**Product**
A radio-controlled machine that drives over solar panels and brushes them clean, wet or dry.

**Who needs it, and why**
- Cleaning contractors and solar farm crews who now brush by hand from the ground or on ropes.
- We sell through dealers, who repair with hand tools. Crews must be able to change a worn brush on site.
- A middle-priced product: cost matters, but downtime matters more.

**Targets**
- 300 machines a year
- Cleans a strip at least 0.95 m wide, at 18 m/min or more
- Bristle depth adjustable over at least 20 mm
- At most 1,050 mm long without its hose connection, and 1,300 mm wide
- At most 37 kg with battery; two people carry it, lifting up to 200 N each
- 4 hours' work per charge at 220 W average

**On the panels**
- Climbs and holds on wet glass at 20 degrees
- Crosses the 20 mm gaps between modules
- Average pressure under its running gear below 10 kPa
- Stops by itself at an edge and on loss of radio; has an emergency stop

**Water**
- Quick-coupled supply hose, up to 10 bar
- The hose loads the inlet with up to 30 N downwards
- The machine can turn round repeatedly without winding up its hose

**Environment and interfaces**
- Sun, dust and spray, IP65; glass up to 70 °C
- Must suit our dealers' chargers for 25.9 V lithium packs

**Our shop**
We are a small specialist maker with fabrication, machining, welding and assembly. Local suppliers offer castings, mouldings, extrusions, coating, springs, cut rubber, wiring and electronics.

## Design

**1. What the glass and the slope ask for**

I allow for 42 kg, because my estimate from the pieces comes out there and not at the 37 kg asked. That is 412 N.
- Climbing 20 degrees takes 412 × sin 20° = 141 N.
- The brush at rated torque drags with 4.8 N m / 0.083 m = 58 N.
- I allow 30 N for the trailing hose. Together that is 229 N.

**2. Tracks, not wheels**

At 10 kPa, 412 N needs 41,200 mm² of contact. Four wheels 75 mm wide would each need a patch 137 mm long, more than the diameter of a 124 mm wheel. Two tracks 75 mm wide with 460 mm between axles give 69,000 mm², or 6.0 kPa on average. The tread's ribs fill 9.55 mm of every 14.55 mm, so on the rubber itself it is 9.1 kPa.

Each track is a bought T10 timing belt with a rubber tread and a guide rib. A bogie with two rollers carries the lower run, so no span is longer than 162 mm. It swings 5 degrees each way.

**3. One brush in front**

A second head at the rear would stand out as far as the front one, 553 − 310 = 243 mm. From the rear wall to the front bristles is already 886 mm, so the sum of 1,129 mm breaks the length limit. It would also add mass that I don't have. One 1,080 mm roller does the work.

**4. Track drive that holds without a brake**

Each side has a 24 V, 120 W motor with a 40:1 self-locking worm box, giving 9 N m rated and 18 N m peak at 65 rpm.
- Pull: 2 × 9 / 0.0541 = 333 N against 229 N needed.
- Speed: 65 × 0.34 m = 22.1 m/min.
- Shaft: 18 N m in its 14 mm end gives 16T/πd³ = 33 MPa, before the keyway's notch.

The inner 6002 bearing sits in a turned housing. Its spigot passes the tub's wall and centres the gearbox. The outer bearing is a self-aligning flange unit on the rail. A welded tub can't hold two rigid bearings in line, so this unit is tightened last, where the shaft has put it.

The acetal idler slides 25 mm to tension the track. Its bearings are pressed in 0.2 mm tight. At 70 °C the acetal outgrows the steel by about 0.14 mm, which leaves 0.06 mm, less what creep takes; the fit is to be tested hot.

**5. Brush motor behind the brush**

A motor in line with the brush would reach 185 mm beyond the end plate and, with this brush, make the machine 1,323 mm wide. A shorter brush would bring that within the limit, but would give up cleaned width to the motor. Instead it lies behind the brush and drives through a 1:1 06B chain in a flat case. The width is then 1,180 mm over the screws. Peak chain pull is 10 N m / 0.0199 m = 503 N.

A 20 × 40 slotted profile joins the two end plates. Each end stands in a milled groove 20.2 mm wide, which keeps the brush bearings in line. The core slips onto two stubs and is turned by cross pins. Two screws at the idle end free the brush.

The head hangs on two 12 mm pins. Depth screws let it down by 10 degrees, which lowers the brush 24 mm.

**6. Water that can follow the hose round**

A hose fixed to the lid can end up under the tracks. A cranked arm on a swivel carries the inlet about 800 mm from the swivel's axis. The machine's farthest corner, at the chain case, is about 680 mm away.

The arm is 16 mm stainless tube with a 2.5 mm wall. At its root, 30 N × 788 mm / 312 mm³ = 76 MPa. The spindle's O-ring groove sees no more than that.

Four nozzles 300 mm apart spray 4 × 1.6 = 6.4 L/min at 3 bar. The valve's butterfly handle is 44 mm across and stays 3 mm under the arm, open or shut. A 79 mm lever would stand about 45 mm into the arm's sweep when shut.

**7. Sealed units in a tub that drains**

Shafts, bolts and leads pierce the tub in many places, so sealing it whole would mean sealing every one. The tub only keeps off spray, and drains. Battery, control box, motors, sensors and buttons are each sealed.

- **Battery:** 25.9 V × 35 Ah / 220 W = 4.1 h. It lies at the rear, against the head's weight.
- **Current:** the drivers limit the motors to 14 + 14 + 16 = 44 A, behind a 50 A main fuse. Each driver has its own 20 A fuse.
- **Leads:** 6 mm² from the battery, 2.5 mm² to the drivers, 1.5 mm² to the motors. Battery and motor leads plug into the control box. The head has one plug and a slack loop.
- **Stopping:** four ultrasonic sensors look down outboard of the tracks' corners, the front pair 123 mm ahead of the drive axle. The stop button opens the contactor's coil circuit.

**8. A chassis for 300 a year**

At this volume I want no press tools or moulds. The chassis, lids and control box are mostly laser-cut, folded 5052 sheet, 1.5 to 3 mm thick.

The tub is welded to its end walls; rails and decks are screwed on so that the tracks can be reached. Only a rail's front tab places it lengthwise. Its holes for the corner post, the bogie axle and the drive bearing give 1.25 mm each way for the weld's error.

Each handle is 10 mm stainless rod with M6 ends, in a foam grip 25 mm thick, because bare thin rod cuts into fingers. By my estimate from the pieces, the whole machine balances about 87 mm ahead of the middle axle, and about 6 mm behind it without the head. The rod spans 240 mm, so that a hand 100 mm wide can centre on either point. With 225 N on such a hand in mid-span, bending is at most 225 × (240 / 4 − 100 / 8) = 10.7 N m, or 109 MPa. A 6 mm rod would see 504 MPa and stay bent. Bending in the M6 ends is still to be worked out.

**Making**
- Folded sheet: holes close to a fold are drilled after folding.
- Housings: bearing and seal seats are turned in one chucking, so that they run true.
- Axles, shafts and stubs: turned from 303 stainless.
- Corner posts and head beam: sawn stock, then drilled or tapped.
- Pivot brackets and chain case: milled from 6061.
- Swivel sleeve: bored to size after the arm is welded in, because welding distorts it.
- Gaskets: die-cut foam; the chain case's is cut from rubber sheet.
- Bought: gearmotors, tracks, pulleys, brush, chain, bearings, seals, battery, drivers, sensors, connectors, valve, hose, nozzles and handle grips.

**Assembly and service**
1. Weld and coat the tub; press in nuts and studs.
2. Press bearings and seals on the bench.
3. Fit drive housings with shafts, gearmotors, pulleys, bogies and idlers.
4. Slip on the tracks with the idlers fully forward. Fit rails, decks, posts and handles.
5. Fit sensors, the closed control box and the battery.
6. Build the head separately, plug it in and pin it on.
7. Fit lids, swivel and hose. Tension the tracks, set the bristle depth and test for leaks at 10 bar.

A gearbox comes out inboard, with the track and rail in place.

**Check against the brief**
- Strip 1.08 m, speed 22.1 m/min, bristle travel 24 mm: met.
- Length 921 mm over the stop button, width 1,180 mm: met.
- Mass: missed, about 42 kg by estimate, to be weighed. I know no cheap way to take out 5 kg. Question to the buyer: may the 37 kg and the 200 N apply without the head, which is carried separately?
- Lifting: missed with the head on, 412 / 2 = 206 N each on average. The brush motor and chain drive, about 2.5 kg lying 500 mm to the right, add 2.5 × 9.81 × 500 / 652 = 19 N: 225 N on the right handle. Without the head, brush and brush motor alone take off 4.3 kg, which leaves at most 185 N. It is carried that way. Crews will still lift it whole, so the handles reach the whole machine's balance point too.
- Average pressure with the hose's 30 N: 442 N / 69,000 mm² = 6.4 kPa, met. On the ribs alone it is 9.8 kPa, to be confirmed by weighing. The peaks under the rollers are to be tested.
- Slope: straight up, the drive is strong enough, with 333 − 229 = 104 N left for the tracks' own drag. Turning there isn't worked out yet. Grip on wet glass is to be tested: holding needs a friction of tan 20° = 0.36, and climbing with brush and hose 229 / (412 × cos 20°) = 0.59. If it slips, it can slide off onto someone. Catching it is missed: it needs a safety line from above, on an eye that swivels and sits above the hose arm, or the line winds up as the machine turns. Only the hose swivel can carry the eye there, so eye, spindle and mount must all be sized to catch the machine. The jerk when the line comes taut has to be worked out first.
- 20 mm gaps: the tracks bridge them. The controller must not take them for edges, to be tested. Wide gaps between rows will stop the machine.
- Run time: 4.1 h with a new battery, with no reserve for ageing; to be tested. Aged to 80% it gives 3.3 h: missed. That takes 220 × 4 / (25.9 × 0.8) = 42.5 Ah, and more mass.
- 25.9 V charging: the voltage is met, at the battery's own port, which is fused at 10 A. For each dealer we make up a lead from this port's plug to that of the dealer's charger. The chargers' current is to be checked.
- Inlet load of 30 N: met at rest, 76 MPa against a yield of about 205 MPa. Fatigue at the arm's weld and the spindle's groove must be calculated. A snag of about 80 N bends the arm.
- Turning without winding the hose: met, with the valve open or shut.
- Supply hose: quick coupling met; 10 bar to be tested on every machine. Safety from a burst is missed: the valve's tube and the hose's push-in fittings are rated for just that, with no reserve, and a burst can hurt someone. They and the hose to the head must be replaced by types rated well above 10 bar at 70 °C. To be worked out: whether such a tube takes the present bend of 29 mm radius or needs a wider one, and whether such a hose follows the head through its 40 degrees.
- Brush change with hand tools: met, two screws. Other units unscrew too, but pressed bearings need a press: dealers must get wheels and housings as complete spares.
- IP65, the plastics in the sun, the electrics over 70 °C glass, edge stop, radio loss and emergency stop: to be tested. The battery's permitted temperature has to be settled first.
- Cost: not costed; to be done before release.

The safety line's eye with its mount, the stronger tube, hose and fittings, and the larger battery are not in the model that follows. All hold up its release, as does the buyer's answer on mass and lifting.

design.py (build123d, millimetres) builds the pieces and their assembly, and ends with product, the parts list, where each made piece names the folder of its shop programs. Its other words: bodies: what moves as one, the first standing still; joins: how the copies of a body hold; joints: a tree, each at 0 in the pose drawn; stops: copies that meet at the end of a range; couples: gears, screws, belts and cables; rolls: how it runs on the floor; cables: drawn only; order: each copy with the way it comes from, and how far; show: about six seconds of the product at work; along: threaded on before the wire is fixed; bends: pressed aside as the other moves; yearly: how many are made in a year; spec: the ratings, loads, sizes and flows of such a product; drives: what moves each axis. Part 1 of 4:

FILE: design.py
"""Tracked solar panel cleaner with one hooded roller brush. X forward, Y left, Z up from the glass; origin under the middle axle."""
import math
from collections import namedtuple
from functools import cache

from build123d import *


SIDES = (-1, 1)  # right, left
X, Y, Z = Vector(1, 0, 0), Vector(0, 1, 0), Vector(0, 0, 1)

# Stock and standard holes
THIN, THIN_R = 2, 2  # sheet and its inside bend radius
LIGHT = 1.5  # rear lid and control box
SHEET, SHEET_R = 3, 4
PLATE = 6
CLEAR = {3: 3.4, 4: 4.5, 5: 5.5, 6: 6.6, 8: 8.5, 10: 10.5}
CLINCH_HOLE = {4: 5.4, 5: 6.4, 6: 8.7}
STANDOFF_HOLE, PANEL_HOLE = 4.2, 22.3
M4, M5, M6, M8, M10, M10_FINE = (4, 0.7), (5, 0.8), (6, 1), (8, 1.25), (10, 1.5), (10, 1)  # diameter, pitch
G14, G18 = (13.157, 1.337), (9.728, 0.907)  # ISO 228 pipe threads: diameter, pitch
G14_CORE, G18_CORE = 11.8, 8.8
BOGIE_BUSH, PIVOT_BUSH, SWIVEL_BUSH = (16, 24, 7), (12, 20, 9), (18, 26, 7)  # shaft, flange, length; their wall is 1

# Chassis
TUB_Y, TUB_Z = 189, 22  # outer half width
TUB_IN, FLOOR = TUB_Y - SHEET, TUB_Z + SHEET
REAR_X, FRONT_X = -330, 307  # inner faces of the end walls
DECK_Z, DECK_Y, LIP_Z = 133, 336, 120
DECK_SCREW_X, DECK_PEG_X, DECK_SCREW_Z, DECK_FLANGE_Z = (-270, -110, 25), 288, 118, 108  # screws under the rear lid, a peg under the front one
RAIL_Y, RAIL_Z, RAIL_EDGE = 313, 42, 332  # inner face of the web, underside, edge of the flanges
RAIL_OUT, RAIL_TOP = RAIL_Y + SHEET, DECK_Z - THIN
RAIL_TAB_Y, RAIL_TAB_Z = 293, (70, 104)
RAIL_FLOAT = 1.25  # its front tab alone places a rail lengthwise; its slots and wide holes take the welded tub's error each way
DECK_GAP = RAIL_FLOAT + 0.25  # a deck is placed by the tub's peg, and ends so far from each end wall and from its corner post: the weld's error and the powder
FLOAT_HOLE = M6[0] + 2 * RAIL_FLOAT  # where an M6 joins a piece that the rail places to one that the tub places
POST_L, POST_W, POST_R, POST_Z = 25, 20, 1, 39
POST_X, POST_Y = REAR_X + POST_L / 2, RAIL_OUT + POST_W / 2
POST_SIDE_Z, POST_END_Z = (74, 105), (49, 122)
HANDLE_SPAN, HANDLE_Z, HANDLE_D, HANDLE_R, HANDLE_END, HANDLE_THREAD = 240, 188, 10, 18, 119, 25
HANDLE_MID = 42  # between the balance points: about -6 without the head, 87 with it
HANDLE_X = (HANDLE_MID - HANDLE_SPAN / 2, HANDLE_MID + HANDLE_SPAN / 2)
GRIP_D, GRIP_L = 25, 200
FOOT_D, FOOT_H, FOOT_TAP = 13, 13, 11
HANDLE_NECK = DECK_Z + FOOT_H  # below this the rod is turned down to M6; its shoulder sits on the foot
GUTTER_X = (50, 86)
BRIDGE_W, BRIDGE_END, BRIDGE_TAB, BRIDGE_STUD_Z = 90, 176, 22, 143

# Lids
LID_Y, RIM_Z, LID_GAP = 193, 135, 0.5
DRIP_X, DRIP_Z = 57, 135.5  # rear edge and top of the front lid's drip lip, which runs under the rear lid
REAR_LID_X, REAR_LID_Z, REAR_RIM_Z = (-337, 66), 150, 125
FRONT_LID_X, FRONT_LID_Z = (70, 333), 161
FOAM, FOAM_GAP, FOAM_W = 5, 3.5, 10  # gasket: free, squeezed, width
REAR_EDGE, FRONT_EDGE = REAR_LID_Z - LIGHT - FOAM_GAP, FRONT_LID_Z - THIN - FOAM_GAP
HINGE_X, HINGE_Y, HINGE_Z, HINGE_W, HINGE_OPEN = -341, 120, 120, 50, 110
HINGE_PITCH, HINGE_WALL_Z, HINGE_LID_Z = 32, 106, 136
LATCH_X, LATCH_Y, LATCH_L, LATCH_W, LATCH_PIVOT = 13, 6, 116, 24, 42
LATCH_CUT = (19, 100)
LANYARD_AT, EYE_L = (-70, 130), 24  # on the right wall
BUTTON_AT, AERIAL_AT, AERIAL_HOLE = (278, -62), (278, 144), 6.5

# Tracks: T10 timing belt, 1260 long, with a K10 guide rib
PITCH, TEETH, BELT_TEETH, TRACK_W = 10, 34, 126, 75
TOOTH_H, TOOTH_TIP, TOOTH_ROOT = 2.5, 3.5, 5.3
LAND_R, BELT_T, AXLE_Z = 53.2, 2, 62
GUIDE_H, GUIDE_TIP = 6, 6
RIBS, RIB_GAP, RIB_H = 90, 5, 3
WHEELBASE = (BELT_TEETH - TEETH) * PITCH / 2
IDLER_X = -228
DRIVE_X = IDLER_X + WHEELBASE
TRACK_Y, HALF_BOX = (TUB_Y + RAIL_Y) / 2, (RAIL_Y - TUB_Y) / 2
PULLEY_R, IDLER_R = LAND_R - 0.1, LAND_R - TOOTH_H - 0.1
PULLEY_RIM, PULLEY_HUB, PULLEY_WEB = 88, 32, 12
IDLER_HOLES, IDLER_HOLE_D, IDLER_HOLE_R = 6, 24, 31
SLIDE = (-9, 16)  # travel of the idler axle; from 14.6 forward, the guide rib passes over the rims of pulley and idler together
BRACKET_T, BRACKET_H, BRACKET_BACK, BRACKET_NOSE, BRACKET_TAB = 2.5, 22, 57, 15, 18
BOGIE_Z, ROLLER_X, ROLLER_R, BOGIE_IN, BOGIE_SEAT = 84, 75, 28, 41.5, 18
ROLLER_Z = AXLE_Z - IDLER_R + ROLLER_R
STOP_DROP, STOP_D, STOP_WINDOW, STOP_L, STOP_FOOT = 28, 12, 17, 21, (24, 13)
BOGIE_SWING = 2 * math.degrees(math.asin((STOP_WINDOW - STOP_D) / 4 / STOP_DROP))
B6001, B6002, SEAL = (12, 28, 8), (15, 32, 9), (18, 28, 7)  # bore, outside, width
WHEEL_BORE, AXLE_D, BOGIE_D, SPACER_BORE, SPACER_D, ROLLER_TAP, ROLLER_PILOT = 24, 15, 20, 12.2, 16, 13, 16
# The axles' threads run out, with no relief. Their nuts go on with anti-seize paste: bogie M10 at 18 N m (9 kN), idler M8 at 9 N m (5.6 kN), about 200 MPa in each thread
AXLE_PLAIN = 3  # unthreaded, from the shoulder: this lies in the tub's wall or the rail
AXLE_SOCKET, AXLE_PILOT = (5, 4), (5.1, 5.5)  # a key holds the bogie axle while its lock nut is turned: across flats and depth; the drilled hole under it
BOGIE_END = HALF_BOX + 19
SHIM = (22, 31.8, 1)  # DIN 988 22 x 32 x 1: an end plate holds the outer ring by it
SEAT_DEPTH = SHIM[2] + B6002[2]
SEAT, ACETAL_SEAT = 0.01, 0.2  # interference of a bearing seat in metal and in a wheel, which keeps 0.06 at 70 C
WHEEL_SEAT_DEPTH = B6001[2] + 0.2  # room for the acetal to grow; its bearings stay captive between collar and spacer
HOUSING_D, HOUSING_T, HOUSING_BOSS, HOUSING_H, HOUSING_PCD, SHAFT_HOLE = 60, 6, 38, 17, 48, 24
SPIGOT_D, SPIGOT_L, DRIVE_FLANGE_D, DRIVE_FLANGE_T = 38, 6, 74, 8  # the drive housing's spigot passes the tub's wall and centres the gearbox
DRIVE_SEAT = B6002[2] - SPIGOT_L  # floor of its bearing seat, from its mounting face
UNIT_L, UNIT_W, UNIT_PITCH, UNIT_HOLE, UNIT_T, UNIT_H = 67, 42, 53, 7, 6.5, 12.5  # self-aligning flange bearing KFL002 on the rail
UNIT_BALL, UNIT_MID, COLLAR_D, COLLAR_Z, COLLAR_SCREW_Z = 32, 6.5, 22, (2, 19), 15
SHAFT_D, JOURNAL_D, QUILL_D, QUILL_L = 18, B6002[0] - 0.02, 14, 45
CLIP_T, CLIP_GROOVE, CLIP_AT = 1.2, 17, TRACK_W / 2 + 0.1  # DIN 471 18 x 1.2
PULLEY_KEY, QUILL_KEY, SPROCKET_KEY = (6, 40, 3.5), (5, 25, 3), (5, 16, 3)  # DIN 6885: width, length, depth in the shaft
PULLEY_KEYWAY = SHAFT_D / 2 + 2.8
QUILL_KEY_AT = -HALF_BOX - SHEET - 25
GEARBOX_W, WORM_RISE, MOTOR_D, MOTOR_L = 66, 32, 63, 120
GEARBOX_BOLTS, REGISTER = (50, 36), SPIGOT_L - SHEET + 0.3  # its through bolts, and the depth of the recess in each face

# Head
HEAD_Y = 560  # inner faces of the end plates
BRUSH_X, BRUSH_Z, BRUSH_D, BRUSH_L, RINGS = 470, 83, 166, 1080, 36
CORE_D, CORE_BORE, PLUG_L, CROSS_PIN_D, CROSS_PIN_AT, CORE_FLOAT = 50, 26, 45, 6, 8, 1.5  # the core slips onto both stubs, and a slot in each end takes the stub's cross pin as a dog
CHAIN_PITCH, CHAIN_LINKS, SPROCKET_TEETH = 9.525, 46, 13  # 06B-1
CHAIN_C = (CHAIN_LINKS - SPROCKET_TEETH) / 2 * CHAIN_PITCH
SPROCKET_R = CHAIN_PITCH / 2 / math.sin(math.pi / SPROCKET_TEETH)
MOTOR_X, CHAIN_Y, STUB_END = BRUSH_X - CHAIN_C, -587, 592
MOTOR_PCD, MOTOR_PILOT, MOTOR_SLIDE, BRUSH_MOTOR_L = 46, 25, 4, 185
CASE_R, CASE_H, CASE_WALL, CASE_BOSS, CASE_EDGE = 35, 38.5, 3, 4.5, 1
CASE_SEAL, CASE_GAP = 1.5, 1.2  # gasket: free, squeezed
CASE_SCREWS = [(x, BRUSH_Z + dz) for x in (340, 467) for dz in (-30.5, 30.5)]
BEAM_X, BEAM_Z, BEAM_W, BEAM_H = 358, 115, 20, 40  # 2040 profile, slot 6
BEAM_TOP, BEAM_ROWS = BEAM_Z + BEAM_H / 2, (BEAM_Z - 10, BEAM_Z + 10)
SLOT_W, SLOT_LIP = 6.2, 1.8
BEAM_SEAT_W, BEAM_SEAT_DEPTH, BEAM_SEAT_R = BEAM_W + 0.2, 2, 6.5  # a groove in each end plate takes the beam's end, and keeps the two brush bearings in line
BEAM_END = HEAD_Y + BEAM_SEAT_DEPTH
HOOD_GAP = 2  # between each cheek and its end plate
COVER_Y = HEAD_Y - THIN
HOOD_Y, HOOD_FOOT, HOOD_CREASE = COVER_Y - HOOD_GAP, 377, (415, 194)
HOOD_SCREW_Y = (-480, -240, 0, 240, 480)
COVER_X, COVER_Z, COVER_LOW, COVER_END, COVER_SCREW = 273, 124, 62, -366, (287, 114)
CHEEK_LOWER = [(438, 174), (409, 131)]
BAR_X, BAR_Z, BAR_D, BAR_WALL = 515, 201, 28, 2
NOZZLE_Y, NOZZLE_DIP = (-450, -150, 150, 450), 28
NOZZLE_BOSS_D, NOZZLE_BOSS_R = 14, (7, 15)  # its ends from the bar's axis
BOSS_D, BOSS_Z, ELBOW_Z, ELBOW_ARM = 18, (208, 224), 245, 24
PIVOT_OFF = 19  # from a pivot bracket's mounting face to the pin
PIVOT_X, PIVOT_Z, ARM_Y, LUG_Y = FRONT_X + SHEET + PIVOT_OFF, 119, 225, 234.5
PIVOT_W, PIVOT_CHEEK, PIVOT_R, PIVOT_TOP, PIVOT_LOW, PIVOT_HOLES = 56, 8, 12, 14, -51, 38
PAD_T, PAD_TOP, DEPTH_DROP, PIVOT_SEAT, FOOT_R = 12, -29, 41, 14, 3
SPOTFACE_D, SPOTFACE_Z = 11, 4.8  # the screws reach through their slot nuts
HEAD_RANGE = (-10, 30)

# Water
SWIVEL_X, FLANGE_D, FLANGE_PCD = 195, 92, 72
MANIFOLD_Z = FRONT_LID_Z + PLATE
MANIFOLD_D, MANIFOLD_H, MANIFOLD_FLAT, PORT_H = 46, 34, 20, 18
BASE_SPIGOT, BASE_PCD, BASE_TAP, BASE_SINK = (20, 4), 34, 12, 11.4  # the flange is screwed on from below, once the valve is in
NECK_D, NECK_TOP, SPINDLE_D, SLEEVE_D, SLEEVE_L = 20, 40, SWIVEL_BUSH[0], 28, 41
SPINDLE_BORE, CROSS_HOLE, RING_GROOVE, RING_OFF = 7, 6, (SPINDLE_D - 3, 2.6), 9
SLEEVE_BORE, SLEEVE_PORT, SLEEVE_CHAMBER = SPINDLE_D + 0.4, 9, SPINDLE_D + 1.2
SLEEVE_SEAT, SLEEVE_STOCK = (SPINDLE_D + 2, SWIVEL_BUSH[2] - 0.5), 0.2  # a bush's seat and its depth; seats and seal bore keep so much a side until the arm is welded in
SLEEVE_MID = NECK_TOP + 1 + SLEEVE_L / 2
SPINDLE_TOP = NECK_TOP + SLEEVE_L + 1.3
CAP_AF, CAP_H = 22, 14
ARM_D, ARM_WALL, ARM_R, ARM_ROOT, ARM_THREAD, ARM_PITCH = 16, 2.5, 48, 11, 12, 1
ARM_LEGS, ARM_CRANK, ARM_RISE, ARM_HEADING = (107, 86, 572), 35, 2, 172
# The riser feeds the ball valve's elbow by a soft tube behind the manifold; the valve feeds the hose through the manifold's cross bore
FEED_H, LINK_D, LINK_BORE, LINK_Y = 27, 8, 5.5, 44  # the tube turns back from LINK_Y on, and takes up wherever the valve's taper thread comes tight
VALVE_X, VALVE_ROLL = -42, 30  # the ball, from the swivel's axis; the stem rises so much
VALVE_D, VALVE_AF, VALVE_BORE, VALVE_BALL, VALVE_NECK, VALVE_STEM = 20, 17, 7, 14, 20, 6.5
VALVE_NOSE, VALVE_ELBOW = (20, 31), 16  # its R1/4 outlet ahead of the ball, its push-in elbow behind it
PUSH_D, PUSH_DEPTH, ELBOW_STOP, TUBE_STOP = 14, 16.5, 7, 2.5  # a push-in socket; the tube's stop from the elbow's corner, and from the manifold's face
WING_L, WING_W, WING_T, WING_RISE = 22, 13, 3, 3  # the valve's butterfly handle: half its length, its width, thickness and raised tips
VALVE_OPEN = 90  # upright is shut, along the valve is open; the handle stays under the arm both ways

# Electrics. The tub keeps off spray and drains; battery, box, motors, sensors, buttons and connectors are each sealed, at their backs too
Connector = namedtuple("Connector", "panel coupling nut ring length back")  # its two threads, the panel nut (across flats, high), the plug's ring and length, the socket's potted back
MAIN, MOTOR = Connector((24, 1), (22, 1), (30, 4), 28, 36, 20), Connector((20, 1), (18, 1), (24, 4), 24, 34, 20)
SIGNAL, COAX = Connector((10, 0.75), (8, 1), (13, 3), 11, 30, 14), Connector((6.35, 0.706), (6.35, 0.706), (8, 2), 9, 18, 10)
SOCKET_NECK, SOCKET_NOSE, ELBOW_PLUG = 8, 9, (21, 30)  # an angled plug's lead leaves so high, and so far to the side
BATTERY_X, BATTERY, PORT_COLLAR = -237, (170, 250, 95), 3
BATTERY_PORTS = [(MAIN, -55, 1, 70), (MOTOR, 57, -1, 70)]  # power on its left, the capped charge port on its right: connector, x, side, z
STRAP_W, STRAP_FOOT, STRAP_SCREW_Y, STRAP_SCREW_X = 50, 153, 143, (-13, 13)
TRAY_LIP = 22
BOX_X, BOX_Y, BOX_POST, BOX_EAVE, BOX_EAR, BOX_INSET = (-137, 38), 110, 70, 7, 20, 12  # under the hinged lid, clear of the track motors
SEAL_WASHER = (4.3, 9, 0.8)
BOX_FLOOR, BOX_IN = FLOOR + LIGHT, BOX_Y - LIGHT
BOX_TOP = BOX_FLOOR + BOX_POST
BOX_EDGE = BOX_TOP - FOAM_GAP
BOX_POSTS, BOX_HOLES = ([(x, s * (BOX_Y + way * BOX_INSET)) for x in (BOX_X[0] + BOX_INSET, BOX_X[1] - BOX_INSET) for s in SIDES] for way in (-1, 1))
BOX_SOCKET_Z = 70
BOX_SOCKETS = {"stop": (SIGNAL, -112, -1), "rear right sensor": (SIGNAL, -92, -1), "button": (SIGNAL, -72, -1), "front right sensor": (SIGNAL, -52, -1),  # connector, x, side
               "brush motor": (MOTOR, -22, -1), "right motor": (MOTOR, 10, -1),
               "battery": (MAIN, -98, 1), "rear left sensor": (SIGNAL, -66, 1), "front left sensor": (SIGNAL, -46, 1), "aerial": (COAX, -22, 1), "left motor": (MOTOR, 10, 1)}
DRIVERS, DRIVER_EARS = [(-15, y) for y in (-60, 0, 60)], 64
RELAY_AT, RELAY_EARS, BLOCK_AT, BLOCK_EARS = (-91, 73), 42, (-91, 38), 72
FUSE_AT, FUSE_EARS = (-178, 150), 56  # the main fuse stands beside the battery
RECEIVER_AT = (-8, 95)
BOARD_AT, BOARD, BOARD_HOLES, BOARD_Z = (-91, -37), (66, 110, 1.6), (58, 102), FLOOR + 8
BOARD_PLUGS = {"right driver": (-23, -37), "rear right sensor": (-23, -21), "brush driver": (-23, -5), "stop": (-23, 9), "rear left sensor": (-23, 21), "left driver": (-23, 37),
               "front right sensor": (23, -40), "supply": (23, -25), "button": (23, 0), "receiver": (23, 15), "coil": (23, 27), "front left sensor": (23, 40)}
SENSOR, SENSOR_Z, SENSOR_ROWS, SENSOR_LEAD = (24, 12, 32), 44, (10, 24), 22  # its size, its face above the glass; its holes and its lead above that face
FRONT_SENSOR, REAR_SENSOR = (355, 324), (REAR_X - SHEET - SENSOR[1] / 2, 304)  # outboard of the tracks' corners, 123 ahead of the drive axle and 111 behind the idler's
GUARD_X, GUARD_W, GUARD_LEG, GUARD_Z = FRONT_SENSOR[0] + SENSOR[0] / 2 + 1, 44, 26, 25  # a front sensor's splash guard: inner face, width, sides, lower edge (within the sensor's blind zone)
FRONT_GROMMET, REAR_GROMMET, GROMMET_HOLE = (100, 50), (174, 108), 14  # a sensor's plug passes the hole
DRAIN_X, DRAIN_Y, DRAIN_D = (REAR_X + 12, FRONT_X - 12), 170, 6
CLIP_X, CLIP_Z, CLIP_OFF = (-260, -160), 100, 7  # cable clips on the tub's walls
STOP_AT, SOCKET_AT = (-155, 84), (-60, 66)
FLOOR_CLIPS = [(160, y) for y in (-FRONT_GROMMET[0], FRONT_GROMMET[0])]


# ---------------------------------------------------------------- sketch helpers

def level(z):
    return Plane.XY.offset(z)


def side(y):
    return Plane.XZ.offset(-y)


def across(x):
    return Plane.YZ.offset(x)


def shape(plane, *corners):
    """A closed outline through (u, v) or (u, v, corner radius)."""
    with BuildSketch(plane) as sketch:
        Polygon(*[c[:2] for c in corners], align=None)
        for c in corners:
            if len(c) == 3 and c[2]:
                fillet(sketch.vertices().sort_by_distance((c[0], c[1], 0))[0], c[2])
    return sketch.sketch


def patch(plane, u, v, r=0):
    """A rectangle over two spans."""
    return shape(plane, (u[0], v[0], r), (u[1], v[0], r), (u[1], v[1], r), (u[0], v[1], r))


def circles(plane, d, *centres):
    with BuildSketch(plane) as sketch:
        with Locations(*(centres or [(0, 0)])):
            Circle(d / 2)
    return sketch.sketch


def oblong(plane, d, a, b):
    """A slot of width d from centre a to centre b."""
    with BuildSketch(plane) as sketch:
        SlotCenterPoint(((a[0] + b[0]) / 2, (a[1] + b[1]) / 2), b, d)
    return sketch.sketch


def hexagon(plane, af):
    with BuildSketch(plane) as sketch:
        RegularPolygon(af / 2, 6, major_radius=False)
    return sketch.sketch


def folded(plane, t, r, *line):
    """Section of folded sheet: one face runs along line, the metal lies to its left, bends have the inside radius r."""
    ways = [(Vector(b) - Vector(a)).normalized() for a, b in zip(line, line[1:])]
    near, far = [], []
    for p, a, b in zip(line, ways[:1] + ways, ways + ways[-1:]):
        q = Vector(p) + Z.cross(a + b) * (t / (1 + a.dot(b)))
        turn = a.cross(b).Z
        radii = (0, 0) if abs(turn) < 1e-9 else (r + t, r) if turn > 0 else (r, r + t)
        near.append((*p, radii[0]))
        far.append((q.X, q.Y, radii[1]))
    return shape(plane, *near, *far[::-1])


def section(*corners):
    """Half section of a turned piece through (diameter, z) or (diameter, z, chamfer)."""
    spots, points = [Vector(c[0] / 2, c[1]) for c in corners], []
    for k, c in enumerate(corners):
        ends = (spots[k - 1], spots[(k + 1) % len(spots)]) if len(c) == 3 else ()
        points += [spots[k] + (e - spots[k]).normalized() * c[2] for e in ends] or [spots[k]]
    return shape(Plane.XZ, *[(p.X, p.Y) for p in points])


def ring(bore, outside, z0, z1):
    return section((bore, z0), (outside, z0), (outside, z1), (bore, z1))


def polar(r, angle, centre=(0, 0)):
    return centre[0] + r * math.cos(math.radians(angle)), centre[1] + r * math.sin(math.radians(angle))


def bolt_circle(pcd, centre=(0, 0), angles=(0, 90, 180, 270)):
    return [polar(pcd / 2, a, centre) for a in angles]


def grid(size, centre=(0, 0)):
    return [(centre[0] + i * size[0] / 2, centre[1] + j * size[1] / 2) for i in SIDES for j in SIDES]


def ears(centre, span):
    return [(centre[0] + s * span / 2, centre[1]) for s in SIDES]


def socket_hole(connector):
    return connector.panel[0] + 0.2


def keyway(key, d, z):
    """Seat of a parallel key on the +x side of a shaft."""
    width, length, depth = key
    return oblong(across(d / 2 - depth), width, (0, z - (length - width) / 2), (0, z + (length - width) / 2))


def male_end(d, pitch, root, tip):
    """Corners of a thread that screws home against its shoulder, from there to the axis: the relief, the thread."""
    way, core, relief = math.copysign(1, tip - root), round(d - 1.5 * pitch, 1), 1.6 * pitch
    return [(core, root), (core, root + way * relief), (d, root + way * (relief + (d - core) / 2)), (d, tip, 1), (0, tip)]


DIAGONAL = (45, 135, 225, 315)
UNIT_HOLES = ears((DRIVE_X, AXLE_Z), UNIT_PITCH)
BASE_HOLES = bolt_circle(BASE_PCD, angles=DIAGONAL)
FLANGE_HOLES = bolt_circle(FLANGE_PCD, (SWIVEL_X, 0), DIAGONAL)
STRAP_HOLES = [(BATTERY_X + dx, s * STRAP_SCREW_Y) for s in SIDES for dx in STRAP_SCREW_X]
ARM_HOLES = [(s * ARM_Y + dy * PIVOT_HOLES / 2, z) for s in SIDES for dy in SIDES for z in BEAM_ROWS]
LUG_HOLES = [(s * LUG_Y + dy * PIVOT_HOLES / 2, z) for s in SIDES for dy in SIDES for z in BEAM_ROWS]
HINGE_HOLES = [s * HINGE_Y + dy * HINGE_PITCH / 2 for s in SIDES for dy in SIDES]
MODULE_STUDS, FUSE_STUDS = [p for c in DRIVERS for p in ears(c, DRIVER_EARS)] + ears(RELAY_AT, RELAY_EARS) + ears(BLOCK_AT, BLOCK_EARS), ears(FUSE_AT, FUSE_EARS)
SENSOR_STUD_Z = [SENSOR_Z + row for row in SENSOR_ROWS]
BRIDGE_STUDS = ears((SWIVEL_X, BRIDGE_STUD_Z), BRIDGE_W + BRIDGE_TAB)
IDLER_SLOT = [(IDLER_X + SLIDE[0] + 0.25, AXLE_Z), (IDLER_X + SLIDE[1] - 0.25, AXLE_Z)]
TENSION_Y = (POST_Y, TUB_IN - POST_W / 2)  # outer and inner screw


# ---------------------------------------------------------------- chassis

@cache
def make_tub():
    with BuildPart() as tub:
        extrude(folded(across(REAR_X), SHEET, SHEET_R, (-TUB_Y, FRONT_EDGE), (-TUB_Y, TUB_Z), (TUB_Y, TUB_Z), (TUB_Y, FRONT_EDGE)), FRONT_X - REAR_X, X)
        gutter = [(GUTTER_X[0] + THIN, REAR_EDGE), (GUTTER_X[0] + THIN, DECK_Z, THIN_R), (GUTTER_X[1] - THIN, DECK_Z, THIN_R), (GUTTER_X[1] - THIN, FRONT_EDGE)]
        walls = [shape(side(0), (REAR_X, REAR_EDGE), *gutter, (REAR_X, FRONT_EDGE)),  # lower at the rear, open at the gutter
                 oblong(side(0), CLEAR[8], *IDLER_SLOT),
                 circles(side(0), CLEAR[10], (0, BOGIE_Z)),
                 circles(side(0), CLEAR[6], (0, BOGIE_Z - STOP_DROP)),
                 circles(side(0), SPIGOT_D + 0.2, (DRIVE_X, AXLE_Z)),
                 circles(side(0), CLEAR[5], *grid(GEARBOX_BOLTS, (DRIVE_X, AXLE_Z)), *[(x, DECK_SCREW_Z) for x in DECK_SCREW_X]),
                 circles(side(0), M5[0], (DECK_PEG_X, DECK_SCREW_Z), *BRIDGE_STUDS)]
        for cut in walls:
            extrude(cut, TUB_Y, both=True, mode=Mode.SUBTRACT)
        extrude(circles(side(0), M5[0], LANYARD_AT), TUB_Y, -Y, mode=Mode.SUBTRACT)
        for d, places in ((DRAIN_D, [(x, s * DRAIN_Y) for x in DRAIN_X for s in SIDES]), (M4[0], FUSE_STUDS), (CLINCH_HOLE[5], STRAP_HOLES + BOX_HOLES)):
            extrude(circles(level(TUB_Z), d, *places), SHEET, Z, mode=Mode.SUBTRACT)
    return tub.part


def wall_outline(x, edge, wing, low):
    """An end wall: the tub's section, and a wing across each track box."""
    half = [(TUB_Y, TUB_Z, SHEET_R + SHEET), (TUB_Y, low, 2), (wing, low, 2), (wing, DECK_Z, 1), (TUB_Y, DECK_Z), (TUB_Y, edge, 1)]
    return shape(across(x), *half, *[(-c[0], *c[1:]) for c in half[::-1]])


@cache
def make_rear_wall():
    with BuildPart() as wall:
        extrude(wall_outline(REAR_X, REAR_EDGE, DECK_Y, POST_Z), SHEET, -X)
        for d, places in ((CLEAR[6], [(s * POST_Y, z) for s in SIDES for z in POST_END_Z] + [(s * y, AXLE_Z) for s in SIDES for y in TENSION_Y]),
                          (CLINCH_HOLE[4], [(y, HINGE_WALL_Z) for y in HINGE_HOLES]), (PANEL_HOLE, [STOP_AT]),
                          (M4[0], [(s * REAR_SENSOR[1], z) for s in SIDES for z in SENSOR_STUD_Z]), (GROMMET_HOLE, [(s * REAR_GROMMET[0], REAR_GROMMET[1]) for s in SIDES])):
            extrude(circles(across(REAR_X), d, *places), SHEET, -X, mode=Mode.SUBTRACT)
    return wall.part


@cache
def make_front_wall():
    with BuildPart() as wall:
        extrude(wall_outline(FRONT_X, FRONT_EDGE, DECK_Y, RAIL_Z), SHEET, X)
        for d, places in ((CLEAR[6], [(s * RAIL_TAB_Y, z) for s in SIDES for z in RAIL_TAB_Z]), (CLINCH_HOLE[5], ARM_HOLES), (socket_hole(MOTOR), [SOCKET_AT]),
                          (GROMMET_HOLE, [(s * FRONT_GROMMET[0], FRONT_GROMMET[1]) for s in SIDES])):
            extrude(circles(across(FRONT_X), d, *places), SHEET, X, mode=Mode.SUBTRACT)
    return wall.part


@cache
def make_gutter():  # cross member between the lids
    with BuildPart() as gutter:
        x0, x1 = GUTTER_X
        extrude(folded(side(-TUB_IN), THIN, THIN_R, (x0, REAR_EDGE), (x0, RAIL_TOP), (x1, RAIL_TOP), (x1, FRONT_EDGE)), 2 * TUB_IN, Y)
    return gutter.part


@cache
def make_swivel_bridge():
    top, x0, x1 = FRONT_LID_Z - THIN, SWIVEL_X - BRIDGE_W / 2, SWIVEL_X + BRIDGE_W / 2
    high = top - FOAM - 1 - RAIL_TOP  # the lid's gasket passes over the ends
    with BuildPart() as bridge:
        extrude(folded(side(-BRIDGE_END), THIN, THIN_R, (x1, RAIL_TOP), (x1, top), (x0, top), (x0, RAIL_TOP)), 2 * BRIDGE_END, Y)
        for s, x in zip(SIDES, (x0, x1)):
            tab, web = x + s * BRIDGE_TAB, x - s * THIN
            extrude(folded(level(RAIL_TOP), THIN, THIN_R, (tab, s * TUB_IN), (web, s * TUB_IN), (web, -s * TUB_IN), (tab, -s * TUB_IN)), high, Z)
        for x, z in BRIDGE_STUDS:  # it drops onto four studs
            extrude(oblong(side(0), CLEAR[5], (x, RAIL_TOP), (x, z - (CLEAR[5] - M5[0]) / 2)), TUB_IN, both=True, mode=Mode.SUBTRACT)
        extrude(circles(level(top), CLINCH_HOLE[6], *FLANGE_HOLES), THIN, -Z, mode=Mode.SUBTRACT)
    return bridge.part


@cache
def make_sensor_bracket():  # on y = 0 to 3; it stands out from the front wall, under the head's beam, and shields its sensor from outboard
    with BuildPart() as bracket:
        extrude(patch(Plane.XZ, (FRONT_X + SHEET, GUARD_X), (SENSOR_Z, SENSOR_Z + SENSOR[2])), SHEET, Y)
        extrude(circles(Plane.XZ, M4[0], *[(FRONT_SENSOR[0], z) for z in SENSOR_STUD_Z]), SHEET, Y, mode=Mode.SUBTRACT)
    return bracket.part


@cache
def make_splash_guard():  # about y = 0; a wall between brush and sensor, and a skirt round three sides of its beam, below all that the bristles throw at its face
    half, front, back = GUARD_W / 2, GUARD_X + THIN, GUARD_X - GUARD_LEG
    flat = half - THIN - THIN_R - 1
    with BuildPart() as guard:
        extrude(folded(level(GUARD_Z), THIN, THIN_R, (back, -half), (front, -half), (front, half), (back, half)), SENSOR_Z - 1 - GUARD_Z, Z)
        extrude(shape(across(GUARD_X), (-flat, GUARD_Z), (flat, GUARD_Z), (flat, SENSOR_Z + SENSOR[2], 3), (-flat, SENSOR_Z + SENSOR[2], 3)), THIN, X)
    return guard.part


@cache
def make_left_rail():
    start, end = REAR_X + POST_L + RAIL_FLOAT, FRONT_X - SHEET - SHEET_R - 4
    tab = (RAIL_TAB_Z[0] - 16, RAIL_TAB_Z[1] + 16)
    with BuildPart() as rail:
        extrude(folded(across(start), SHEET, SHEET_R, (RAIL_EDGE, RAIL_TOP), (RAIL_Y, RAIL_TOP), (RAIL_Y, RAIL_Z), (RAIL_EDGE, RAIL_Z)), end - start, X)
        extrude(patch(side(RAIL_Y), (REAR_X + RAIL_FLOAT, start), tab), SHEET, Y)  # tongue behind the corner post
        extrude(folded(level(tab[0]), SHEET, SHEET_R, (FRONT_X, RAIL_TAB_Y - 13), (FRONT_X, RAIL_OUT), (end, RAIL_OUT)), tab[1] - tab[0], Z)  # front tab
        extrude(oblong(side(RAIL_Y), CLEAR[8], *IDLER_SLOT), SHEET, Y, mode=Mode.SUBTRACT)
        for d, place in [(CLEAR[10], (0, BOGIE_Z))] + [(CLEAR[6], (POST_X, z)) for z in POST_SIDE_Z]:
            extrude(oblong(side(RAIL_Y), d, *ears(place, 2 * RAIL_FLOAT)), SHEET, Y, mode=Mode.SUBTRACT)
        extrude(circles(side(RAIL_Y), FLOAT_HOLE, *UNIT_HOLES), SHEET, Y, mode=Mode.SUBTRACT)
        extrude(circles(across(FRONT_X), CLINCH_HOLE[6], *[(RAIL_TAB_Y, z) for z in RAIL_TAB_Z]), SHEET, -X, mode=Mode.SUBTRACT)
        extrude(circles(level(RAIL_TOP), CLEAR[6], *[(x, POST_Y) for x in HANDLE_X]), SHEET, -Z, mode=Mode.SUBTRACT)
    return rail.part


@cache
def make_right_rail():
    with BuildPart() as rail:
        add(make_left_rail())
        mirror(about=Plane.XZ, mode=Mode.REPLACE)
    return rail.part


@cache
def make_left_deck():
    start = REAR_X + DECK_GAP
    with BuildPart() as deck:
        extrude(folded(across(start), THIN, THIN_R, (DECK_Y, LIP_Z), (DECK_Y, DECK_Z), (TUB_Y, DECK_Z), (TUB_Y, DECK_FLANGE_Z)), FRONT_X - DECK_GAP - start, X)
        extrude(patch(level(DECK_Z), (REAR_X, REAR_X + POST_L + DECK_GAP), (RAIL_OUT - 0.5, DECK_Y)), DECK_Z - LIP_Z, -Z, mode=Mode.SUBTRACT)  # corner post
        extrude(circles(side(TUB_Y), CLINCH_HOLE[5], *[(x, DECK_SCREW_Z) for x in DECK_SCREW_X]), THIN, Y, mode=Mode.SUBTRACT)
        extrude(circles(side(TUB_Y), CLEAR[5], (DECK_PEG_X, DECK_SCREW_Z)), THIN, Y, mode=Mode.SUBTRACT)
        extrude(circles(level(DECK_Z), FLOAT_HOLE, *[(x, POST_Y) for x in HANDLE_X]), THIN, -Z, mode=Mode.SUBTRACT)  # the handle's feet cover these
    return deck.part


@cache
def make_right_deck():
    with BuildPart() as deck:
        add(make_left_deck())
        mirror(about=Plane.XZ, mode=Mode.REPLACE)
    return deck.part


@cache
def make_corner_post():
    with BuildPart() as post:
        extrude(patch(level(POST_Z), (-POST_L / 2, POST_L / 2), (-POST_W / 2, POST_W / 2), POST_R), DECK_Z - POST_Z, Z)
        extrude(circles(Plane.XZ, CLEAR[6], *[(0, z) for z in POST_SIDE_Z]), POST_W, both=True, mode=Mode.SUBTRACT)
        extrude(circles(Plane.YZ, CLEAR[6], (0, AXLE_Z)), POST_L, both=True, mode=Mode.SUBTRACT)  # tension screw
        extrude(circles(Plane.YZ, 6, *[(0, z) for z in POST_END_Z]), POST_L, both=True, mode=Mode.SUBTRACT)  # M6
    return post.part


@cache
def make_handle():
    with BuildPart() as handle:
        with BuildLine(Plane.XZ) as path:
            FilletPolyline((HANDLE_X[0], HANDLE_NECK), (HANDLE_X[0], HANDLE_Z), (HANDLE_X[1], HANDLE_Z), (HANDLE_X[1], HANDLE_NECK), radius=HANDLE_R)
        sweep(circles(level(HANDLE_NECK), HANDLE_D, (HANDLE_X[0], 0)), path.wire())
        extrude(circles(level(HANDLE_NECK), M6[0], *[(x, 0) for x in HANDLE_X]), HANDLE_NECK - HANDLE_END, -Z)
    return handle.part


@cache
def make_handle_foot():
    with BuildPart() as foot:
        revolve(section((M6[0], 0), (FOOT_D, 0, 0.3), (FOOT_D, FOOT_H, 1), (M6[0] + 0.6, FOOT_H), (M6[0] + 0.6, FOOT_TAP), (M6[0], FOOT_TAP)), Axis.Z)  # room for the thread's run-out
    return foot.part


def lid(t, xs, half, top, rim, rear_rim=None, lip=None):
    """A folded lid. lip: the x to which its rear rim is folded outward."""
    edge, rear_rim = t + THIN_R, rear_rim or rim  # a relief in each corner
    with BuildPart() as pan:
        extrude(folded(across(xs[0] + edge), t, THIN_R, (half, rim), (half, top), (-half, top), (-half, rim)), xs[1] - xs[0] - 2 * edge, X)
        extrude(folded(side(edge - half), t, THIN_R, (xs[1], rim), (xs[1], top), (xs[0], top), (xs[0], rear_rim), *[(lip, rear_rim)] * bool(lip)), 2 * (half - edge), Y)
        for s in SIDES:  # the rims run on into the corners
            extrude(patch(side(s * half), xs, (rim, top - edge)), t, -s * Y)
        for x, way, low in ((xs[0], X, rear_rim + THIN_R * bool(lip)), (xs[1], -X, rim)):
            extrude(patch(across(x), (t + LID_GAP - half, half - t - LID_GAP), (low, top - edge)), t, way)
        if lip:
            extrude(patch(level(rear_rim), (lip, xs[0] - THIN_R), (-half, half)), t, -Z)
    return pan.part


@cache
def make_rear_lid():
    with BuildPart() as cover:
        add(lid(LIGHT, REAR_LID_X, LID_Y, REAR_LID_Z, DRIP_Z + LID_GAP, REAR_RIM_Z))
        w, length = LATCH_CUT
        extrude(oblong(level(REAR_LID_Z), w, (LATCH_X, LATCH_Y - (length - w) / 2), (LATCH_X, LATCH_Y + (length - w) / 2)), LIGHT, -Z, mode=Mode.SUBTRACT)
        extrude(circles(across(REAR_LID_X[0]), 4, *[(y, HINGE_LID_Z) for y in HINGE_HOLES]), LIGHT, X, mode=Mode.SUBTRACT)  # hinge studs
    return cover.part


@cache
def make_front_lid():
    with BuildPart() as cover:
        add(lid(THIN, FRONT_LID_X, LID_Y, FRONT_LID_Z, RIM_Z, DRIP_Z, DRIP_X))
        for d, places in ((CLEAR[6], FLANGE_HOLES), (PANEL_HOLE, [BUTTON_AT]), (AERIAL_HOLE, [AERIAL_AT])):
            extrude(circles(level(FRONT_LID_Z), d, *places), THIN, -Z, mode=Mode.SUBTRACT)
    return cover.part


REAR_GASKET, FRONT_GASKET, FRAME_R = (REAR_X - SHEET, GUTTER_X[0] + 6), (GUTTER_X[1] - 6, FRONT_X + 6), 3


def foam_frame(xs, half):
    with BuildPart() as frame:
        extrude(patch(Plane.XY, xs, (-half, half), FRAME_R), FOAM, -Z)
        extrude(patch(Plane.XY, (xs[0] + FOAM_W, xs[1] - FOAM_W), (FOAM_W - half, half - FOAM_W), FRAME_R), FOAM, -Z, mode=Mode.SUBTRACT)
    return frame.part


@cache
def make_rear_gasket():
    return foam_frame(REAR_GASKET, TUB_Y)


@cache
def make_front_gasket():
    return foam_frame(FRONT_GASKET, TUB_Y)


# ---------------------------------------------------------------- running gear; wheels and axles lie along z, which points outboard

def guide_groove(r):
    """Corners of the groove for the track's guide rib, in a wheel of radius r."""
    floor, low = GUIDE_H + 0.5 - (LAND_R - IDLER_R) * (r != PULLEY_R), GUIDE_TIP / 2 + 0.3
    mouth = low + floor / 3
    return [(2 * r, -mouth), (2 * (r - floor), -low), (2 * (r - floor), low), (2 * r, mouth)]


def wheel_section(r):
    half, seat, width = TRACK_W / 2, B6001[1] - ACETAL_SEAT, WHEEL_SEAT_DEPTH
    return section((seat, -half, 0.5), (2 * r, -half, 1), *guide_groove(r), (2 * r, half, 1), (seat, half, 0.5),
                   (seat, half - width), (WHEEL_BORE, half - width), (WHEEL_BORE, width - half), (seat, width - half))


@cache
def make_idler():
    with BuildPart() as idler:
        revolve(wheel_section(IDLER_R), Axis.Z)
        with PolarLocations(IDLER_HOLE_R, IDLER_HOLES):
            Hole(IDLER_HOLE_D / 2)
    return idler.part


@cache
def make_roller():
    with BuildPart() as roller:
        revolve(wheel_section(ROLLER_R), Axis.Z)
    return roller.part


def both_ends(half):
    return section(*half, *[(c[0], -c[1], *c[2:]) for c in half[::-1]])


@cache
def make_idler_axle():
    seat, collar, shoulder, end = B6001[0] + SEAT, TRACK_W / 2 - B6001[2], HALF_BOX - 0.2, HALF_BOX + 17
    with BuildPart() as axle:
        revolve(both_ends([(AXLE_D, collar), (seat, collar), (seat, shoulder, 0.5), (M8[0], shoulder), (M8[0], end, 1), (0, end)]), Axis.Z)  # M8 at each end
    return axle.part


@cache
def make_roller_axle():
    seat, collar, end = B6001[0] + SEAT, TRACK_W / 2 - B6001[2], BOGIE_IN - 0.1
    with BuildPart() as axle:
        revolve(both_ends([(AXLE_D, collar), (seat, collar), (seat, end, 0.5), (6, end), (6, end - ROLLER_TAP), (5, end - ROLLER_TAP), (5, end - ROLLER_PILOT), (0, end - ROLLER_PILOT)]), Axis.Z)  # M6 in each end
    return axle.part


@cache
def make_bogie_axle():
    collar, journal = BOGIE_IN - 1.2, BOGIE_BUSH[0] - 0.05
    with BuildPart() as axle:
        revolve(both_ends([(BOGIE_D, collar, 0.3), (journal, collar), (journal, HALF_BOX, 0.5), (M10[0], HALF_BOX), (M10[0], BOGIE_END, 1), (0, BOGIE_END)]), Axis.Z)  # M10 at each end
        for s in SIDES:
            extrude(circles(level(s * BOGIE_END), AXLE_PILOT[0]), AXLE_PILOT[1], -s * Z, mode=Mode.SUBTRACT)
            extrude(hexagon(level(s * BOGIE_END), AXLE_SOCKET[0]), AXLE_SOCKET[1], -s * Z, mode=Mode.SUBTRACT)
    return axle.part


def spacer(length):
    with BuildPart() as sleeve:
        revolve(section((SPACER_BORE, 0), (SPACER_D, 0, 0.3), (SPACER_D, length, 0.3), (SPACER_BORE, length)), Axis.Z)
    return sleeve.part


@cache
def make_idler_spacer():
    return spacer(HALF_BOX - TRACK_W / 2)


@cache
def make_roller_spacer():
    return spacer(BOGIE_IN - TRACK_W / 2)


@cache
def make_bogie_plate():  # origin on the pivot
    drop = ROLLER_Z - BOGIE_Z
    with BuildPart() as plate:
        extrude(shape(Plane.XY, (0, 21, 18), (-ROLLER_X - 36, drop - 10, 10), (ROLLER_X + 36, drop - 10, 10)), PLATE, Z)
        extrude(circles(Plane.XY, BOGIE_SEAT), PLATE, Z, mode=Mode.SUBTRACT)
        extrude(circles(Plane.XY, STOP_WINDOW, (0, -STOP_DROP)), PLATE, Z, mode=Mode.SUBTRACT)
        extrude(circles(Plane.XY, CLEAR[6], (-ROLLER_X, drop), (ROLLER_X, drop)), PLATE, Z, mode=Mode.SUBTRACT)
    return plate.part


@cache
def make_stop_pin():
    with BuildPart() as pin:
        revolve(section((6, 0), (STOP_FOOT[0], 0, 0.3), (*STOP_FOOT, 0.5), (STOP_D, STOP_FOOT[1]), (STOP_D, STOP_L, 1), (6, STOP_L)), Axis.Z)  # M6 through
    return pin.part


@cache
def make_tension_bracket():  # origin on the axle, lying on z = 0
    half = BRACKET_H / 2
    with BuildPart() as bracket:
        extrude(folded(side(-half), BRACKET_T, BRACKET_T, (-BRACKET_BACK, BRACKET_TAB), (-BRACKET_BACK, 0), (BRACKET_NOSE, 0)), BRACKET_H, Y)
        fillet(bracket.edges().filter_by(Axis.Z).group_by(Axis.X)[-1], 7)
        fillet(bracket.edges().filter_by(Axis.X).group_by(Axis.Z)[-1], 5)
        extrude(circles(Plane.XY, 8.2), BRACKET_T, Z, mode=Mode.SUBTRACT)
        extrude(circles(across(-BRACKET_BACK), CLEAR[6], (0, POST_W / 2)), BRACKET_T, X, mode=Mode.SUBTRACT)
    return bracket.part


@cache
def make_drive_housing():  # mounting face on z = 0, the bearing in the spigot below it
    seat, spigot, top = B6002[1] - SEAT, SPIGOT_D - 0.05, DRIVE_SEAT + SEAL[2]
    with BuildPart() as housing:
        revolve(section((seat, -SPIGOT_L, 0.5), (spigot, -SPIGOT_L, 0.5), (spigot, 0), (DRIVE_FLANGE_D, 0, 0.5), (DRIVE_FLANGE_D, DRIVE_FLANGE_T, 0.5), (HOUSING_BOSS, DRIVE_FLANGE_T),
                        (HOUSING_BOSS, top, 0.5), (SEAL[1], top, 0.5), (SEAL[1], DRIVE_SEAT), (seat, DRIVE_SEAT)), Axis.Z)
        with GridLocations(*GEARBOX_BOLTS, 2, 2):
            Hole(M5[0] / 2)  # M5, for the gearbox's through bolts
    return housing.part


@cache
def make_drive_shaft():  # pressed into the inner bearing, a slip fit in the rail's
    seat, shoulder, body, clip = B6002[0] + SEAT, HALF_BOX - DRIVE_SEAT, SHAFT_D - 0.03, CLIP_AT
    quill, start, entry, neck = QUILL_D - 0.03, -HALF_BOX - SHEET - QUILL_L, -HALF_BOX - SPIGOT_L, HALF_BOX - COLLAR_Z[1] - RAIL_FLOAT
    groove = [(body, clip), (CLIP_GROOVE, clip), (CLIP_GROOVE, clip + CLIP_T + 0.1), (body, clip + CLIP_T + 0.1)]
    with BuildPart() as shaft:
        revolve(section((0, start), (quill, start, 1), (quill, entry - 0.5), (seat, entry + 0.5), (seat, -shoulder), (body, -shoulder, 0.5),
                        *[(d, -z) for d, z in groove[::-1]], *groove, (body, neck, 0.5), (JOURNAL_D, neck), (JOURNAL_D, HALF_BOX - COLLAR_Z[0], 0.5), (0, HALF_BOX - COLLAR_Z[0])), Axis.Z)
        extrude(keyway(PULLEY_KEY, SHAFT_D, 0), SHAFT_D, X, mode=Mode.SUBTRACT)
        extrude(keyway(QUILL_KEY, QUILL_D, QUILL_KEY_AT), SHAFT_D, X, mode=Mode.SUBTRACT)
    return shaft.part


# ---------------------------------------------------------------- brush head

def beam_outline():
    """2040 profile about its middle, as (x, z) corners: two slots on each wide face and one on each narrow face."""
    half = [(SLOT_W / 2, 0), (SLOT_W / 2, SLOT_LIP), (5.5, SLOT_LIP), (5.5, 3.4), (2.8, 6.1)]
    slot = [(-u, depth) for u, depth in half] + half[::-1]
    w, h = BEAM_W / 2, BEAM_H / 2
    corners = [(u, depth - h) for u, depth in slot] + [(w - 1, -h), (w, 1 - h)]
    corners += [(w - depth, z - BEAM_Z + u) for z in BEAM_ROWS for u, depth in slot] + [(w, h - 1), (w - 1, h)]
    return corners + [(-x, -z) for x, z in corners]


BEAM_VOID = [(-2.6, -6), (2.6, -6), (7, -2), (7, 2), (2.6, 6), (-2.6, 6), (-7, 2), (-7, -2)]
BEAM_PORTS, BEAM_PORT, BEAM_TAP = [(0, z - BEAM_Z) for z in BEAM_ROWS], 5, 18


@cache
def make_head_beam():
    with BuildPart() as beam:
        extrude(shape(side(-BEAM_END), *beam_outline()), 2 * BEAM_END, Y)
        extrude(shape(side(-BEAM_END), *BEAM_VOID), 2 * BEAM_END, Y, mode=Mode.SUBTRACT)
        extrude(circles(side(-BEAM_END), BEAM_PORT, *BEAM_PORTS), 2 * BEAM_END, Y, mode=Mode.SUBTRACT)
        for s in SIDES:
            extrude(circles(side(s * BEAM_END), 6, *BEAM_PORTS), BEAM_TAP, -s * Y, mode=Mode.SUBTRACT)  # M6
    return beam.part


BRUSH_HOUSING = bolt_circle(HOUSING_PCD, (BRUSH_X, BRUSH_Z), DIAGONAL)

MOTOR_HOLES = bolt_circle(MOTOR_PCD, (MOTOR_X, BRUSH_Z), DIAGONAL)


def end_plate(*rear):
    """An end plate on y = 0 to 6, with the given corners behind the beam."""
    r, peak = CASE_R + 1, (382, BEAM_TOP + THIN)
    with BuildPart() as plate:
        reach = Vector(peak) - Vector(BRUSH_X, BRUSH_Z)
        touch = polar(r, math.degrees(math.atan2(reach.Y, reach.X) - math.acos(r / reach.length)), (BRUSH_X, BRUSH_Z))
        extrude(shape(Plane.XZ, (BRUSH_X, BRUSH_Z - r), touch, peak, *rear), PLATE, Y)
        extrude(circles(Plane.XZ, 2 * r, (BRUSH_X, BRUSH_Z)), PLATE, Y)
        for d, places in ((SHAFT_HOLE, [(BRUSH_X, BRUSH_Z)]), (5, BRUSH_HOUSING), (CLEAR[6], [(BEAM_X, z) for z in BEAM_ROWS])):
            extrude(circles(Plane.XZ, d, *places), PLATE, Y, mode=Mode.SUBTRACT)
    return plate.part


def beam_seat(y):
    """The groove for the beam's end, on the plate's face at y; it is open at the top."""
    return patch(side(y), (BEAM_X - BEAM_SEAT_W / 2, BEAM_X + BEAM_SEAT_W / 2), (BEAM_TOP - BEAM_H - BEAM_SEAT_R - 1, BEAM_TOP + THIN + BEAM_SEAT_R + 1), BEAM_SEAT_R)


@cache
def drive_blank():
    with BuildPart() as plate:
        add(end_plate((BEAM_X - 6, BEAM_TOP + THIN), (COVER_X, COVER_Z, 2), (COVER_X, BRUSH_Z - CASE_R - 1, CASE_R)))
        for d, places in ((4, CASE_SCREWS), (CLEAR[5], [COVER_SCREW])):
            extrude(circles(Plane.XZ, d, *places), PLATE, Y, mode=Mode.SUBTRACT)
        for d, (x, z) in [(MOTOR_PILOT + 0.3, (MOTOR_X, BRUSH_Z))] + [(CLEAR[5], p) for p in MOTOR_HOLES]:  # the motor slides to tighten the chain
            extrude(oblong(Plane.XZ, d, (x - MOTOR_SLIDE / 2, z), (x + MOTOR_SLIDE / 2, z)), PLATE, Y, mode=Mode.SUBTRACT)
    return plate.part


@cache
def make_drive_plate():
    with BuildPart() as plate:
        add(drive_blank())
        extrude(beam_seat(PLATE), BEAM_SEAT_DEPTH, -Y, mode=Mode.SUBTRACT)
    return plate.part


@cache
def idle_blank():
    back = BEAM_X - BEAM_W / 2 - 8
    return end_plate((back, BEAM_TOP + THIN, 3), (back, BEAM_TOP - BEAM_H - 14, 6), (BRUSH_X - 40, BRUSH_Z - CASE_R - 1, 30))


@cache
def make_idle_plate():
    with BuildPart() as plate:
        add(idle_blank())
        extrude(beam_seat(0), BEAM_SEAT_DEPTH, Y, mode=Mode.SUBTRACT)
    return plate.part


@cache
def make_bearing_housing():  # on an end plate; mounting face on z = 0
    seat = B6002[1] - SEAT
    with BuildPart() as housing:
        revolve(section((seat, 0, 0.5), (HOUSING_D, 0, 0.5), (HOUSING_D, HOUSING_T, 0.5), (HOUSING_BOSS, HOUSING_T), (HOUSING_BOSS, HOUSING_H, 0.5),
                        (SEAL[1], HOUSING_H, 0.5), (SEAL[1], SEAT_DEPTH), (seat, SEAT_DEPTH)), Axis.Z)
        with PolarLocations(HOUSING_PCD / 2, 4):
            Hole(CLEAR[5] / 2)
    return housing.part


def hood_edge():
    """Where the hood's top face meets the spray bar, to which it is tangent."""
    reach, r = Vector(BAR_X, BAR_Z) - Vector(HOOD_CREASE), BAR_D / 2
    slope = math.degrees(math.atan2(reach.Y, reach.X) + math.asin(r / reach.length))
    return polar(math.sqrt(reach.length ** 2 - r ** 2) - math.sqrt(r ** 2 - (r - THIN) ** 2), slope, HOOD_CREASE)


@cache
def make_hood():
    top, back = BEAM_TOP + THIN, BEAM_X - BEAM_W / 2
    tab = (COVER_SCREW[1] - 7, COVER_SCREW[1] + 6)
    with BuildPart() as hood:
        extrude(folded(side(-HOOD_Y), THIN, THIN_R, hood_edge(), HOOD_CREASE, (HOOD_FOOT, top), (back + 1, top)), 2 * HOOD_Y, Y)
        extrude(folded(side(-COVER_Y), THIN, THIN_R, (back + 1, top), (back - 2, top), (COVER_X, COVER_Z), (COVER_X, COVER_LOW)), COVER_Y + COVER_END, Y)  # motor cover
        extrude(patch(side(-COVER_Y), (COVER_X, COVER_X + THIN), (COVER_LOW, tab[1])), THIN_R, Y, mode=Mode.SUBTRACT)
        extrude(folded(level(tab[0]), THIN, THIN_R, (COVER_X, THIN_R - COVER_Y + 1), (COVER_X, -HEAD_Y), (COVER_SCREW[0] + 7, -HEAD_Y)), tab[1] - tab[0], Z)
        extrude(circles(side(-HEAD_Y), CLINCH_HOLE[5], COVER_SCREW), THIN, Y, mode=Mode.SUBTRACT)
        extrude(circles(level(top), CLEAR[5], *[(BEAM_X, y) for y in HOOD_SCREW_Y]), THIN, -Z, mode=Mode.SUBTRACT)
    return hood.part


@cache
def make_hood_cheek():
    r = BAR_D / 2 + 1
    with BuildPart() as cheek:
        extrude(shape(Plane.XZ, (HOOD_FOOT - 4, CHEEK_LOWER[1][1]), (*HOOD_CREASE, THIN + THIN_R), polar(r - 1, 100, (BAR_X, BAR_Z)), polar(r - 1, 240, (BAR_X, BAR_Z)), (*CHEEK_LOWER[0], 2), (*CHEEK_LOWER[1], 2)), THIN, Y)
        extrude(circles(Plane.XZ, 2 * r, (BAR_X, BAR_Z)), THIN, Y)
        extrude(circles(Plane.XZ, 14, (BAR_X, BAR_Z)), THIN, Y, mode=Mode.SUBTRACT)  # flushing plug
    return cheek.part


NOZZLE_WAY = Vector(math.cos(math.radians(NOZZLE_DIP)), 0, -math.sin(math.radians(NOZZLE_DIP)))


@cache
def make_spray_bar():  # origin in the middle of its axis
    with BuildPart() as bar:
        extrude(circles(Plane.XZ, BAR_D), HOOD_Y, both=True)
        extrude(circles(Plane.XZ, BAR_D - 2 * BAR_WALL), HOOD_Y, both=True, mode=Mode.SUBTRACT)
        extrude(circles(Plane.XY, BOSS_D), BAR_D, Z, mode=Mode.SUBTRACT)
        for y in NOZZLE_Y:
            extrude(circles(Plane((0, y, 0), z_dir=NOZZLE_WAY), NOZZLE_BOSS_D), BAR_D, mode=Mode.SUBTRACT)
    return bar.part


def tapped_bush(size, d, length, chamfer=0.5):
    with BuildPart() as bush:
        revolve(section((size[0], 0), (d, 0, chamfer), (d, length, 0.5), (size[0], length)), Axis.Z)  # tapped through
    return bush.part


BAR_END_L = 14


@cache
def make_bar_end():
    return tapped_bush(G14, BAR_D - 2 * BAR_WALL - 0.2, BAR_END_L, 2.5)  # the chamfer takes the weld, which is dressed flush


@cache
def make_feed_boss():
    return tapped_bush(G14, BOSS_D - 0.1, BOSS_Z[1] - BOSS_Z[0])


@cache
def make_nozzle_boss():
    return tapped_bush(G18, NOZZLE_BOSS_D - 0.1, NOZZLE_BOSS_R[1] - NOZZLE_BOSS_R[0])


CASE_HOLES = [(x - MOTOR_X, z - BRUSH_Z) for x, z in CASE_SCREWS]


def case_room(plane):
    """The room in the chain case, with a boss at each screw."""
    with BuildSketch(plane) as room:
        SlotCenterPoint((CHAIN_C / 2, 0), (CHAIN_C, 0), 2 * (CASE_R - CASE_WALL))
        with Locations(*CASE_HOLES):
            Circle(CASE_BOSS - 0.5, mode=Mode.SUBTRACT)
        fillet([v for v in room.vertices() if any(abs(math.dist((v.X, v.Y), h) - CASE_BOSS + 0.5) < 0.01 for h in CASE_HOLES)], 6.5)
    return room.sketch


@cache
def make_chain_case():  # rim on z = 0, origin on the motor's axis
    with BuildPart() as case:
        extrude(oblong(Plane.XY, 2 * CASE_R, (0, 0), (CHAIN_C, 0)), CASE_H, Z)
        fillet(case.edges().group_by(Axis.Z)[-1], CASE_EDGE)
        extrude(case_room(Plane.XY), CASE_H - CASE_WALL, Z, mode=Mode.SUBTRACT)
        extrude(circles(Plane.XY, CLEAR[4], *CASE_HOLES), CASE_H, Z, mode=Mode.SUBTRACT)
    return case.part


@cache
def make_case_gasket():
    with BuildPart() as gasket:
        extrude(oblong(Plane.XY, 2 * CASE_R + 1, (0, 0), (CHAIN_C, 0)), CASE_SEAL, Z)
        extrude(case_room(Plane.XY), CASE_SEAL, Z, mode=Mode.SUBTRACT)
        extrude(circles(Plane.XY, 4.2, *CASE_HOLES), CASE_SEAL, Z, mode=Mode.SUBTRACT)
    return gasket.part


SPROCKET_KEY_AT = STUB_END - BRUSH_L / 2 - 12


def stub(end, collar):
    """A brush stub, which stays in its bearing; z = 0 is the end of the brush core."""
    seat, plug, shoulder = B6002[0] + SEAT, CORE_BORE - 0.05, HEAD_Y - SEAT_DEPTH - BRUSH_L / 2
    face = HEAD_Y - BRUSH_L / 2
    tip = [(B6002[0] - 0.03, face + 1), (B6002[0] - 0.03, end, 1)] if end > face + 5 else [(seat - 1, face + 0.5)]
    with BuildPart() as shaft:
        revolve(section((0, -PLUG_L), (plug, -PLUG_L, 2), (plug, 0), *collar, (SHAFT_D, shoulder, 0.5), (seat, shoulder), (seat, face), *tip, (0, end)), Axis.Z)
        extrude(circles(Plane.YZ, CROSS_PIN_D, (0, -CROSS_PIN_AT)), CORE_BORE, both=True, mode=Mode.SUBTRACT)
    return shaft.part


@cache
def make_drive_stub():
    with BuildPart() as shaft:
        add(stub(STUB_END - BRUSH_L / 2, [(30, 0), (30, 2), (SHAFT_D, 2)]))
        extrude(keyway(SPROCKET_KEY, B6002[0], SPROCKET_KEY_AT), B6002[0], X, mode=Mode.SUBTRACT)
    return shaft.part


@cache
def make_idle_stub():  # the core slides on it as it warms, until the slot's floor meets the pin
    return stub(HEAD_Y - BRUSH_L / 2 + 0.5, [(SHAFT_D, 0)])
